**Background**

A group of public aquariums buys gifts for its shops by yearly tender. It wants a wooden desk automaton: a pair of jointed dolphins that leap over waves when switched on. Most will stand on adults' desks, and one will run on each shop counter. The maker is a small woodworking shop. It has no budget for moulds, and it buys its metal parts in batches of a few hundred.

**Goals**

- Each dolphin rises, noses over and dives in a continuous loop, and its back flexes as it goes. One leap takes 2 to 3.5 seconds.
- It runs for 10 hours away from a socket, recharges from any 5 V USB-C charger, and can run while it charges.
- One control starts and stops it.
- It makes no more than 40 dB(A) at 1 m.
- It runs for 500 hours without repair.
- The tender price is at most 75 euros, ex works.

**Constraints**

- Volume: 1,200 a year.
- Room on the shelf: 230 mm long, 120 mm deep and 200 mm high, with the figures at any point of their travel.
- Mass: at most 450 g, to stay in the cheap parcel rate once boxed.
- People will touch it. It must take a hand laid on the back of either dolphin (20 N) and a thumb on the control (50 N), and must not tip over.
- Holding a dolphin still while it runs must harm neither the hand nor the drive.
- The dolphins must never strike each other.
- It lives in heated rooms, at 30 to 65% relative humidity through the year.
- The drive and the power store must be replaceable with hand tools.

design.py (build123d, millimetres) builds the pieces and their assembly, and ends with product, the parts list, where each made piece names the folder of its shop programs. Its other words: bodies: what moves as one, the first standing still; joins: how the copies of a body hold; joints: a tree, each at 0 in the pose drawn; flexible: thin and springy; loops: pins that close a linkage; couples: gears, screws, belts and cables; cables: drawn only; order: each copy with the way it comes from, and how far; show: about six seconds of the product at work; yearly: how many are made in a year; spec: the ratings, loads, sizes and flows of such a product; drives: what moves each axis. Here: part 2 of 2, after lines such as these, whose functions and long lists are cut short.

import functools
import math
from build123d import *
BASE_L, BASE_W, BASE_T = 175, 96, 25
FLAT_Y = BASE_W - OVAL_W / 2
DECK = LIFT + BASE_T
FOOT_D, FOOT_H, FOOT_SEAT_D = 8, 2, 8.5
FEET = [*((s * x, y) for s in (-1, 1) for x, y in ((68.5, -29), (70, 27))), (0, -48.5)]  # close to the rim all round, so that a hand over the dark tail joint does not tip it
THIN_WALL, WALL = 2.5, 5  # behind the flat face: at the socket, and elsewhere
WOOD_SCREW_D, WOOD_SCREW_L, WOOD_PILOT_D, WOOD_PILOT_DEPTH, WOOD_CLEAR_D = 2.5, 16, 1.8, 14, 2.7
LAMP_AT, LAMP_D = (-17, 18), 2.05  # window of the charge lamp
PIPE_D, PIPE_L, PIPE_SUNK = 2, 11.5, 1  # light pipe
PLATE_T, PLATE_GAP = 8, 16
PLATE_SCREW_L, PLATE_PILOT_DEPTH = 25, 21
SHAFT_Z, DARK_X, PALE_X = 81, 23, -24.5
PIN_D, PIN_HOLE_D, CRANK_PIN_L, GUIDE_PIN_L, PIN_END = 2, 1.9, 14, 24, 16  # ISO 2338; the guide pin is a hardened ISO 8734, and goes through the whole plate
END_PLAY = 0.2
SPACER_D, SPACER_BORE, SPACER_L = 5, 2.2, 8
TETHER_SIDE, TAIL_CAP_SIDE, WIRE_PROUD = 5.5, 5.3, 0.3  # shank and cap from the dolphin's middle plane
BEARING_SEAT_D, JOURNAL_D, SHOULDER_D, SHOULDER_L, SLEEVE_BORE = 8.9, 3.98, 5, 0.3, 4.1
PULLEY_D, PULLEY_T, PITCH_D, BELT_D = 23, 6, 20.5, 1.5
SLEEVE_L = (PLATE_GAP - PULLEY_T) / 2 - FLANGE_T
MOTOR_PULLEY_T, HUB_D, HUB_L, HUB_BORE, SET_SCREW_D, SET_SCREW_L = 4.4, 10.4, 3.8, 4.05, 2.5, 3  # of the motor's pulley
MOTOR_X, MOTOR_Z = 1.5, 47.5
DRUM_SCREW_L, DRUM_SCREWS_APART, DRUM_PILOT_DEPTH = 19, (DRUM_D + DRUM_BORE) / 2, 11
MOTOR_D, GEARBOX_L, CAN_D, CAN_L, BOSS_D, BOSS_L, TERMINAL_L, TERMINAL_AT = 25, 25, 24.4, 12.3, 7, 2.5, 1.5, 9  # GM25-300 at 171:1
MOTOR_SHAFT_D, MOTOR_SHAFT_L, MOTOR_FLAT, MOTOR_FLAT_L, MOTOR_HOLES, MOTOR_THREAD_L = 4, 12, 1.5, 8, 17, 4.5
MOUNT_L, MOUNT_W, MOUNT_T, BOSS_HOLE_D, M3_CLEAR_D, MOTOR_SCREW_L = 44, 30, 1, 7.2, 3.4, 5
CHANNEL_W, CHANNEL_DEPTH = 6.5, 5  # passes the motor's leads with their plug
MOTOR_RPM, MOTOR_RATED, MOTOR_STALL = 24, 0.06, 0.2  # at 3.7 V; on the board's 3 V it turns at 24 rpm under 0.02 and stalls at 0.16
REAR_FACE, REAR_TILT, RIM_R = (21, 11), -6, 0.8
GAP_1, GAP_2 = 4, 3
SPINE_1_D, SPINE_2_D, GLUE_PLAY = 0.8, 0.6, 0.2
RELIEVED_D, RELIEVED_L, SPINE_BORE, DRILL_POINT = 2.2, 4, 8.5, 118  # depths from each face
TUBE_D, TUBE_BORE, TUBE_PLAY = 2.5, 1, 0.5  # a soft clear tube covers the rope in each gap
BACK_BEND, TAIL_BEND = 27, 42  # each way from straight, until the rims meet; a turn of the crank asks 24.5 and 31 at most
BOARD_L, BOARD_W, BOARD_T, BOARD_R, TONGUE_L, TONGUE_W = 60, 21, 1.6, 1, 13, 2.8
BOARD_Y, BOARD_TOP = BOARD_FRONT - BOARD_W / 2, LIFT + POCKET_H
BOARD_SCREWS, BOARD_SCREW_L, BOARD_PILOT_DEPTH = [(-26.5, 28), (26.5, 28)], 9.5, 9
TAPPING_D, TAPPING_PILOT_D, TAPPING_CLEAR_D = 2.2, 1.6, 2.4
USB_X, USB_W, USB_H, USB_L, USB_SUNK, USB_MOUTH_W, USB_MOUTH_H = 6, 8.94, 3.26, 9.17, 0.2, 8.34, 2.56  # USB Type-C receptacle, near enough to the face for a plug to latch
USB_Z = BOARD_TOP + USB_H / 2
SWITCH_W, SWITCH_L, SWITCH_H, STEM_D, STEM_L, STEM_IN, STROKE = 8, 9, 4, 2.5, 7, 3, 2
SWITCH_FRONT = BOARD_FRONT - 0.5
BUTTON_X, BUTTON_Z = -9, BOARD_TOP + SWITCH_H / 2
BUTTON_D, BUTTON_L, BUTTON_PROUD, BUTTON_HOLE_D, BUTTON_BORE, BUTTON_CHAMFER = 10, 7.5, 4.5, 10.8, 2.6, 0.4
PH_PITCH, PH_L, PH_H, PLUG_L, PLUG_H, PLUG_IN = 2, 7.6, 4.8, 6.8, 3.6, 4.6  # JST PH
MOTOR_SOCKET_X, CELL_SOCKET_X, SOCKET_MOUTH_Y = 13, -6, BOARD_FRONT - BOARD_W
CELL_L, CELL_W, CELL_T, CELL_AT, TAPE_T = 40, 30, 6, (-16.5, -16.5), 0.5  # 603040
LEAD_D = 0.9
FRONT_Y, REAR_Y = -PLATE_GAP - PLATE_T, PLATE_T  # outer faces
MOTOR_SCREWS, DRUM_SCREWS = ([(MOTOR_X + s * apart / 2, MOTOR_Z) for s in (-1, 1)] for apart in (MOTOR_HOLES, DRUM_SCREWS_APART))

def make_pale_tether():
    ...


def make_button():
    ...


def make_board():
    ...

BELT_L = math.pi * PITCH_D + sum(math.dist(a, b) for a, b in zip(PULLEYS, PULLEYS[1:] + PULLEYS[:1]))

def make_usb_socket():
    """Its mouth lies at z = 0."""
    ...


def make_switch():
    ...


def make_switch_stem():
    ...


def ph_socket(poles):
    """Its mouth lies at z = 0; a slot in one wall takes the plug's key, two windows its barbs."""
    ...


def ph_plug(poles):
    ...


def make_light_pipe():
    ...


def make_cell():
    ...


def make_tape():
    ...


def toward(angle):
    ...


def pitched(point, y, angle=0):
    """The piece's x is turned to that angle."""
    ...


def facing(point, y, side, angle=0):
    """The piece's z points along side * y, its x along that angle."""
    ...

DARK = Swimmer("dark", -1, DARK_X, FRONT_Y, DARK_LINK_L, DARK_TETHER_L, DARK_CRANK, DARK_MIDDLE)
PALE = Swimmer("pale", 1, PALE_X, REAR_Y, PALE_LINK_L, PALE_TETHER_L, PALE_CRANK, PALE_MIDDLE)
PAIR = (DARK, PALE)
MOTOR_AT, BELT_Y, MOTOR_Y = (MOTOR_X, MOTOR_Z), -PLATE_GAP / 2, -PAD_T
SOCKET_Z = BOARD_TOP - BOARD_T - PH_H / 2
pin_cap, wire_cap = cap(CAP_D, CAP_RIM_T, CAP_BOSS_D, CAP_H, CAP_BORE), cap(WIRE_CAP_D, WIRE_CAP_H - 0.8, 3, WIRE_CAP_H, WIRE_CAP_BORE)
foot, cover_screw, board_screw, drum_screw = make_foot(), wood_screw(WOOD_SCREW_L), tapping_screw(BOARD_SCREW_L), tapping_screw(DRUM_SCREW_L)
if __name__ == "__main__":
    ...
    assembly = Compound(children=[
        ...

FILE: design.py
        pitched(PALE.anchor, PALE.y - TETHER_SIDE, PALE.tether_pitch) * make_pale_tether(),  # Pale tether-1
        *[place * wire_cap for s in PAIR for place in s.wire_caps()],  # Wire cap
        Pos(0, 0, BOARD_TOP - BOARD_T) * make_board(),  # Board-1
        *[Pos(x, y, BOARD_TOP - BOARD_T) * Rot(180, 0, 0) * board_screw for x, y in BOARD_SCREWS],  # Board screw
        facing((USB_X, USB_Z), FLAT_Y - USB_SUNK, 1) * make_usb_socket(),  # USB socket-1
        facing((BUTTON_X, BUTTON_Z), SWITCH_FRONT, 1) * make_switch(),  # Switch-1
        facing((BUTTON_X, BUTTON_Z), SWITCH_FRONT, 1) * make_switch_stem(),  # Switch stem-1
        facing((BUTTON_X, BUTTON_Z), FLAT_Y + BUTTON_PROUD - BUTTON_L, 1) * make_button(),  # Button-1
        facing((MOTOR_SOCKET_X, SOCKET_Z), SOCKET_MOUTH_Y, -1) * ph_socket(2),  # Motor socket-1
        facing((MOTOR_SOCKET_X, SOCKET_Z), SOCKET_MOUTH_Y, -1) * ph_plug(2),  # Motor plug-1
        facing((CELL_SOCKET_X, SOCKET_Z), SOCKET_MOUTH_Y, -1) * ph_socket(3),  # Cell socket-1
        facing((CELL_SOCKET_X, SOCKET_Z), SOCKET_MOUTH_Y, -1) * ph_plug(3),  # Cell plug-1
        Pos(*LAMP_AT, DECK - PIPE_SUNK) * make_light_pipe(),  # Light pipe-1
        Pos(*CELL_AT, BOARD_TOP) * make_tape(),  # Cell tape-1
        Pos(*CELL_AT, BOARD_TOP - TAPE_T) * make_cell(),  # Cell-1
    ])


def made(name, material, finish=None):
    return {name: {"folder": name.lower().replace(" ", "_"), "material": material, "finish": finish or material}}


def put(*copies, way=None, travel=30):
    return {"put": list(copies), **({"from": way, "travel": travel} if way else {})}


GEARMOTOR = "DC gear motor GM25-300, 3.7 V, 0.13 A rated, 171:1, 24 rpm, 4 mm D shaft"
BEARING = "flanged ball bearing F684ZZ, 4 x 9 x 4"
SWITCH = "latching push switch, side action, 30 V 1 A"
SHOW_STEP = 20
SOFT_CLEAR = {"finish": "clear", "material": "TPU"}
Y_AXIS, UP, DOWN, TO_FRONT, TO_REAR = [0, 1, 0], [0, 0, 1], [0, 0, -1], [0, -1, 0], [0, 1, 0]
bodies, joins, joints, loops, couples, figure_steps, crank_steps = {"frame": ["Base-1"]}, [], [], [], [], [], {}
bodies["motor"], bodies["button"] = ["Motor shaft-1", "Motor pulley-1", "Set screw-1"], ["Switch stem-1", "Button-1"]
joints.append({"name": "motor", "type": "hinge", "on": "frame", "moves": "motor", "at": [MOTOR_X, BELT_Y, MOTOR_Z], "axis": Y_AXIS})
joints.append({"name": "button", "type": "slide", "on": "frame", "moves": "button", "at": [BUTTON_X, FLAT_Y, BUTTON_Z], "axis": TO_FRONT, "range": [0, STROKE],
               "holds_by": ["Switch stem-1", "Switch-1"]})  # the switch latches a little short of its full stroke

# Feet and tape are self-adhesive. The motor's screws and the set screw go in with thread lock, and the pins that are pressed into wood with a drop of glue
joins += [["Rear plate-1", "Base-1", "glue"], ["Button-1", "Switch stem-1", "glue"], ["Light pipe-1", "Base-1", "glue"],
          ["Cell tape-1", "Base-1", "glue"], ["Cell-1", "Cell tape-1", "glue"], ["Motor plug-1", "Motor socket-1", "snap"], ["Cell plug-1", "Cell socket-1", "snap"],
          *([part, "Board-1", "solder"] for part in ("USB socket-1", "Switch-1", "Motor socket-1", "Cell socket-1")), *([f"Foot-{k}", "Base-1", "glue"] for k in range(1, len(FEET) + 1))]

for k, (s, plate) in enumerate(((DARK, "Front plate-1"), (PALE, "Rear plate-1")), 1):
    n = s.name
    link, body, middle, tail, front_spine, rear_spine, tether = (f"{n.title()} {piece}-1" for piece in ("link", "body", "middle", "tail", "front spine", "rear spine", "tether"))
    a, b = 2 * k - 1, 2 * k
    straight = min(range(0, 360, 5), key=lambda turned: abs(s.arch(turned) - s.bend_2))
    shaft, caps = f"Crankshaft-{k}", [f"Wire cap-{3 * k - j}" for j in (2, 1, 0)]
    bodies[f"{n} crank"] = [shaft, f"Sleeve-{k}", f"Crank pulley-{k}", f"Wheel-{k}", f"Crank pin-{k}", f"Washer-{a}", f"Pin cap-{a}", f"Bearing inner ring-{a}", f"Bearing inner ring-{b}"]
    bodies[f"{n} body"] = [link, body, front_spine, f"Eye-{a}", f"Eye-{b}", f"Front spine tube-{k}"]
    bodies[f"{n} middle"], bodies[f"{n} tail"], bodies[f"{n} tether"] = [middle, rear_spine, f"Rear spine tube-{k}"], [tail], [tether, *caps]
    joins += [[f"Bearing outer ring-{a}", plate, "press"], [f"Bearing outer ring-{b}", plate, "press"],
              [f"Bearing inner ring-{b}", shaft, "glue"],  # retaining compound: this bearing locates the shaft, the other floats as the plate swells
              [f"Crank pulley-{k}", shaft, "press"], [f"Wheel-{k}", shaft, "press"], [f"Crank pin-{k}", f"Wheel-{k}", "press"], [f"Guide pin-{k}", plate, "press"],
              [f"Pin cap-{a}", f"Crank pin-{k}", "press"], [f"Pin cap-{b}", f"Guide pin-{k}", "press"], *([c, tether, "press"] for c in caps),
              [link, body, "glue"], [f"Eye-{a}", body, "glue"], [f"Eye-{b}", body, "glue"],
              [front_spine, body, "glue"], [front_spine, middle, "glue"], [rear_spine, middle, "glue"], [rear_spine, tail, "glue"]]
    joints += [
        {"name": f"{n} crank", "type": "hinge", "on": "frame", "moves": f"{n} crank", "at": [s.shaft[0], BELT_Y, SHAFT_Z], "axis": Y_AXIS},
        {"name": f"{n} crank pin", "type": "hinge", "on": f"{n} crank", "moves": f"{n} body", "at": s.at(s.pin), "axis": Y_AXIS},
        # Each rope bends along its free stretch
        {"name": f"{n} back", "type": "hinge", "on": f"{n} body", "moves": f"{n} middle", "at": s.at(s.flex_1), "axis": Y_AXIS, "flexes": front_spine,
         "range": [s.bend_1 - BACK_BEND, s.bend_1 + BACK_BEND]},
        {"name": f"{n} tail", "type": "hinge", "on": f"{n} middle", "moves": f"{n} tail", "at": s.at(s.flex_2), "axis": Y_AXIS, "flexes": rear_spine,
         "range": [s.bend_2 - TAIL_BEND, s.bend_2 + TAIL_BEND], "after": {"motor": straight, **{f"{other.name} tail": other.arch(straight) for other in PAIR if other is not s}}},
        {"name": f"{n} tether", "type": "hinge", "on": "frame", "moves": f"{n} tether", "at": [s.anchor[0], s.out(-PLATE_T / 2), SHAFT_Z], "axis": Y_AXIS}]
    loops += [{"between": [f"{n} body", "frame"], "type": "slot", "at": s.at(s.guide), "axis": Y_AXIS, "along": toward(s.pitch + 90)},
              {"between": [f"{n} tail", f"{n} tether"], "at": s.at(s.tail_pin), "axis": Y_AXIS}]
    # The round belt creeps, so the two cranks drift slowly in phase; the dolphins clear each other at any phase
    couples.append({"follows": f"{n} crank", "drive": "motor", "between": [f"Crank pulley-{k}", "Motor pulley-1"], "belt": "Belt-1"})
    outward, inward = [0, s.side, 0], [0, -s.side, 0]
    # The segments are glued up in a cradle, which holds the link upright and the tail's cross hole level
    dolphin = [{"group": f"{n} dolphin", "steps": [
        put(middle), put(front_spine, way=toward(s.middle_pitch + 180)), put(rear_spine, way=toward(s.middle_pitch)),
        put(f"Front spine tube-{k}", way=toward(s.pitch + REAR_TILT + 180)), put(f"Rear spine tube-{k}", way=toward(s.tail_pitch)),
        put(tail, way=toward(s.tail_pitch)), put(body, way=toward(s.pitch + REAR_TILT + 180)),
        put(f"Eye-{a}", way=TO_FRONT), put(f"Eye-{b}", way=TO_REAR), put(link, way=toward(s.pitch - 90))]}, put(f"@{n} dolphin", way=outward, travel=40)]
    wire = [{"group": f"{n} wire", "steps": [put(tether), put(caps[0], way=inward, travel=30)]}, put(f"@{n} wire", way=outward, travel=40)]
    crank_steps[n] = [
        put(plate), *(put(f"Bearing inner ring-{j}", f"Bearing outer ring-{j}", way=way) for j, way in ((a, outward), (b, inward))), put(f"Guide pin-{k}", way=outward),
        {"group": f"{n} wheel", "steps": [put(f"Wheel-{k}"), put(shaft, way=inward), put(f"Crank pin-{k}", way=outward)]}, put(f"@{n} wheel", way=outward),
        put(f"Sleeve-{k}", way=inward), put(f"Crank pulley-{k}", way=inward)]
    figure_steps += [
        put(f"Spacer-{k}", way=outward), put(f"Washer-{a}", f"Washer-{b}", way=outward),
        *(dolphin + wire if s is DARK else wire + dolphin),
        put(f"Pin cap-{a}", f"Pin cap-{b}", way=outward), put(caps[1], way=inward, travel=5), put(caps[2], way=TO_REAR, travel=10)]

order = [
    put("Base-1"), put("Light pipe-1", way=UP),
    {"group": "rear", "steps": [
        *crank_steps["pale"],
        {"group": "drive", "steps": [put("Motor-1", "Motor shaft-1"), put("Motor pad-1", way=TO_FRONT), put("Motor mount-1", way=TO_FRONT),
                                     put("Motor screw-1", "Motor screw-2", way=TO_FRONT), put("Motor pulley-1", way=TO_FRONT), put("Set screw-1", way=UP, travel=10)]},
        put("@drive", way=TO_FRONT, travel=45), put("Drum-1", way=TO_REAR, travel=40), put("Drum screw-1", "Drum screw-2", way=TO_FRONT)]},
    put("@rear", way=UP),
    {"group": "front", "steps": crank_steps["dark"]}, put("@front", way=UP), put("Plate screw-1", way=DOWN),
    {"put": ["Belt-1"], "in_place": "wound"},  # it is endless, and is stretched on over the pulleys' free ends
    {"group": "board", "steps": [put("Board-1"), put("USB socket-1", way=UP), put("Switch-1", "Switch stem-1", way=UP), put("Motor socket-1", "Cell socket-1", way=DOWN),
                                 put("Button-1", way=TO_REAR)]},
    {"put": ["@board"], "path": [[0, -BUTTON_PROUD - WALL - END_PLAY, 0], [0, 0, -BASE_T]]},
    put("Board screw-1", "Board screw-2", way=DOWN), put("Cell tape-1", way=DOWN), put("Cell-1", way=DOWN),
    *({"put": [plug], "path": [[0, -PLUG_L, 0], [0, 0, -BASE_T]]} for plug in ("Motor plug-1", "Cell plug-1")), put("Cover-1", way=DOWN),
    put(*(f"Cover screw-{k}" for k in range(1, 5)), way=DOWN), put(*(f"Foot-{k}" for k in range(1, len(FEET) + 1)), way=DOWN),
    *figure_steps]

# Supply rails: VBUS, 5 V 0.35 A from the USB-C socket, feeds the charger on the board, and VSYS through a diode. VBAT, 3.7 V from the cell by its three leads (plus, minus,
# thermistor), feeds VSYS through a P-FET that VBUS turns off: on USB the charger sees the cell alone, so it starts a flat one and ends the charge while the dolphins swim.
# VSYS, 3.7 V from the cell or 4.2 V from USB, 0.06 A running and 0.32 A stalled, goes through the resettable fuse of 0.12 A, a low-drop regulator of 3 V, which keeps the
# leap at 2.5 s, and the latching switch to the motor's plug.
# The motor's two leads run from there up the rear plate's channel into the drum. The button cuts the drive. There is no brake, encoder or fan.
TERMINAL_Y, CHANNEL_Y, LEAD_Z = MOTOR_Y + GEARBOX_L + CAN_L + TERMINAL_L / 2, REAR_Y - CHANNEL_DEPTH + 1, MOTOR_Z - MOTOR_D / 2 - 1
PLUG_BACK, CELL_FRONT, LEAD_BEND, LEAD_PITCH = SOCKET_MOUTH_Y + PLUG_IN - PLUG_L, CELL_AT[1] + CELL_L / 2, 3.2, 1.1
cables = []
for side, colour in ((1, "red"), (-1, "black")):
    x, plug_x, level = MOTOR_X + side, MOTOR_SOCKET_X + side * PH_PITCH / 2, SOCKET_Z + side * 0.6
    cables.append({"d": LEAD_D, "finish": f"{colour} plastic", "through": [
        ["frame", [MOTOR_X + side * TERMINAL_AT / 2, TERMINAL_Y, MOTOR_Z - 1], DOWN], ["frame", [x, TERMINAL_Y, LEAD_Z + LEAD_BEND], DOWN],
        ["frame", [x, TERMINAL_Y - LEAD_BEND, LEAD_Z], TO_FRONT], ["frame", [x, CHANNEL_Y + LEAD_BEND, LEAD_Z], TO_FRONT], ["frame", [x, CHANNEL_Y, LEAD_Z - LEAD_BEND], DOWN],
        ["frame", [x, CHANNEL_Y, level + LEAD_BEND + 1], DOWN], ["frame", [x + LEAD_BEND + 1, CHANNEL_Y, level], [1, 0, 0]],
        ["frame", [plug_x, PLUG_BACK - 2, SOCKET_Z], TO_REAR], ["frame", [plug_x, PLUG_BACK, SOCKET_Z], TO_REAR]]})
for pole, colour in ((1, "red"), (0, "black"), (-1, "yellow")):
    x, plug_x, y = CELL_AT[0] - CELL_W / 2 + 5 + pole * LEAD_PITCH, CELL_SOCKET_X + pole * PH_PITCH, (CELL_FRONT + PLUG_BACK) / 2 - pole * LEAD_PITCH
    cables.append({"d": LEAD_D, "finish": f"{colour} plastic", "through": [
        ["frame", [x, CELL_FRONT, SOCKET_Z], TO_REAR], ["frame", [x + y - CELL_FRONT, y, SOCKET_Z], [1, 0, 0]],
        ["frame", [plug_x + y - PLUG_BACK, y, SOCKET_Z], [1, 0, 0]], ["frame", [plug_x, PLUG_BACK, SOCKET_Z], TO_REAR]]})

product = {
    "name": "Wooden dolphin pair automaton",
    "yearly": 1200,
    "pieces": {
        **made("Base", "beech"), **made("Cover", "plywood"), **made("Front plate", "beech"), **made("Rear plate", "beech"), **made("Drum", "beech"),
        **made("Motor pulley", "aluminium 6061-T6", "aluminium"), **made("Crank pulley", "beech"), **made("Crankshaft", "stainless steel 303"), **made("Wheel", "mahogany"),
        **made("Dark link", "walnut"), **made("Dark body", "mahogany"), **made("Dark middle", "mahogany"), **made("Dark tail", "mahogany"),
        **made("Pale link", "walnut"), **made("Pale body", "beech"), **made("Pale middle", "beech"), **made("Pale tail", "beech"),
        **made("Dark tether", "stainless spring steel 301", "stainless steel"), **made("Pale tether", "stainless spring steel 301", "stainless steel"), **made("Button", "brass C360", "brass"),
        **made("Motor mount", "galvanised steel DX51D", "zinc steel"), **made("Motor pad", "rubber", "black rubber"), **made("Board", "FR4", "green plastic"),
        "Motor": {"bought": GEARMOTOR, "finish": "steel", "material": "steel", "grams": 45,
                  "threads": [{"male": False, "d": 3, "pitch": 0.5, "from": [x - MOTOR_X, 0, 0], "to": [x - MOTOR_X, 0, -MOTOR_THREAD_L]} for x, _ in MOTOR_SCREWS]},
        "Motor shaft": {"bought": GEARMOTOR, "finish": "steel", "material": "steel", "grams": 2},
        "Belt": {"bought": f"round belt PU {BELT_D} x {round(BELT_L / 1.08)}, fitted with 8% stretch", **SOFT_CLEAR, "grams": 0.4},
        "Bearing inner ring": {"bought": BEARING, "finish": "steel", "material": "bearing steel 100Cr6", "grams": 0.25},
        "Bearing outer ring": {"bought": BEARING, "finish": "steel", "material": "bearing steel 100Cr6", "grams": 0.9},
        "Sleeve": {"bought": f"brass spacer {SHOULDER_D} x {SLEEVE_BORE} x {SLEEVE_L:g}", "finish": "brass", "material": "brass C360", "grams": 0.2},
        "Crank pin": {"bought": f"ISO2338 {PIN_D}x{CRANK_PIN_L}"},
        "Guide pin": {"bought": f"hardened dowel pin ISO 8734, {PIN_D} x {GUIDE_PIN_L}", "finish": "steel", "material": "bearing steel 100Cr6", "grams": 0.6},
        "Washer": {"bought": "NYLON M2"},
        "Spacer": {"bought": f"nylon spacer {SPACER_D} x {SPACER_BORE} x {SPACER_L:g}", "finish": "clear", "material": "PA6", "grams": 0.15},
        "Pin cap": {"bought": "soft push-on stopper for a 2 mm pin", **SOFT_CLEAR, "grams": 0.07},
        "Wire cap": {"bought": "soft push-on stopper for 1 mm wire", **SOFT_CLEAR, "grams": 0.04},
        "Eye": {"bought": "black glass eye bead 2.5", "finish": "black plastic", "material": "glass", "grams": 0.02},
        **{f"{end} spine tube": {"bought": f"clear silicone tube {TUBE_BORE} x {TUBE_D}, cut to {gap - TUBE_PLAY}", "finish": "clear", "material": "silicone", "grams": 0.02}
           for end, gap in (("Front", GAP_1), ("Rear", GAP_2))},
        **{f"{s.name.title()} {end} spine": {"bought": f"stainless wire rope 7x19 in a nylon jacket, {rope_d} mm, cut to {gap + 2 * SPINE_BORE:g}", "finish": "stainless steel",
                                             "material": "stainless spring steel 301", "grams": 0.03, "flexible": True}
           for s in PAIR for end, rope_d, gap in (("front", SPINE_1_D, GAP_1), ("rear", SPINE_2_D, GAP_2))},
        "Cover screw": {"bought": f"WOOD {WOOD_SCREW_D}x{WOOD_SCREW_L}"}, "Board screw": {"bought": f"TAPPING {TAPPING_D}x{BOARD_SCREW_L}"},
        "Drum screw": {"bought": f"TAPPING {TAPPING_D}x{DRUM_SCREW_L}"}, "Set screw": {"bought": f"ISO4026 M{SET_SCREW_D}x{SET_SCREW_L}"},
        "Plate screw": {"bought": f"WOOD {WOOD_SCREW_D}x{PLATE_SCREW_L}"}, "Motor screw": {"bought": f"ISO7380 M3x{MOTOR_SCREW_L}"}, "Foot": {"bought": f"FOOT {FOOT_D}x{FOOT_H}"},
        "USB socket": {"bought": "USB-C receptacle GCT USB4085, 5 V 3 A", "finish": "blackened steel", "material": "steel", "grams": 0.8},
        "Switch": {"bought": SWITCH, "finish": "black plastic", "material": "PA6", "grams": 0.6},
        "Switch stem": {"bought": SWITCH, "finish": "white plastic", "material": "PA6", "grams": 0.1},
        "Motor socket": {"bought": "JST PH socket, 2 poles, 2 A", "finish": "white plastic", "material": "PA6", "grams": 0.2},
        "Motor plug": {"bought": "JST PH plug, 2 poles, 2 A", "finish": "white plastic", "material": "PA6", "grams": 0.1},
        "Cell socket": {"bought": "JST PH socket, 3 poles, 2 A", "finish": "white plastic", "material": "PA6", "grams": 0.3},
        "Cell plug": {"bought": "JST PH plug, 3 poles, 2 A", "finish": "white plastic", "material": "PA6", "grams": 0.15},
        "Cell": {"bought": "lithium polymer cell 603040, 3.7 V 750 mAh, with protection circuit and thermistor", "finish": "aluminium", "grams": 15},
        "Light pipe": {"bought": f"light pipe {PIPE_D} x {PIPE_L}", "finish": "clear", "material": "acrylic", "grams": 0.05},
        "Cell tape": {"bought": "double-sided foam tape 20 x 0.5", "finish": "white plastic", "material": "foam", "grams": 0.1},
    },
    "bodies": bodies, "joins": joins, "joints": joints, "loops": loops, "couples": couples, "order": order, "cables": cables,
    "drives": [{"joint": "motor", "by": ["Motor-1", "Motor shaft-1"], "rated": MOTOR_RATED, "peak": MOTOR_STALL, "speed": 6 * MOTOR_RPM}],
    "show": [{"move": {"button": STROKE}, "seconds": 0.5},
             *({"move": {"motor": turned, **{f"{s.name} tail": s.arch(turned) if turned < 720 else 0 for s in PAIR}}, "seconds": SHOW_STEP / 6 / MOTOR_RPM, "steady": True}
               for turned in range(SHOW_STEP, 721, SHOW_STEP)),
             {"move": {"button": 0}, "seconds": 0.5}],
    "spec": {"size": [None, None, 160], "grams": 435, "volts": 3.7, "run_hours": 10,
             # It carries nothing in use: these are a thumb on the button and a hand laid on a dolphin
             "loads": [{"on": "Button-1", "newtons": 50, "way": TO_FRONT}, *({"on": f"{s.name.title()} body-1", "newtons": 20, "way": DOWN} for s in PAIR)]},
}
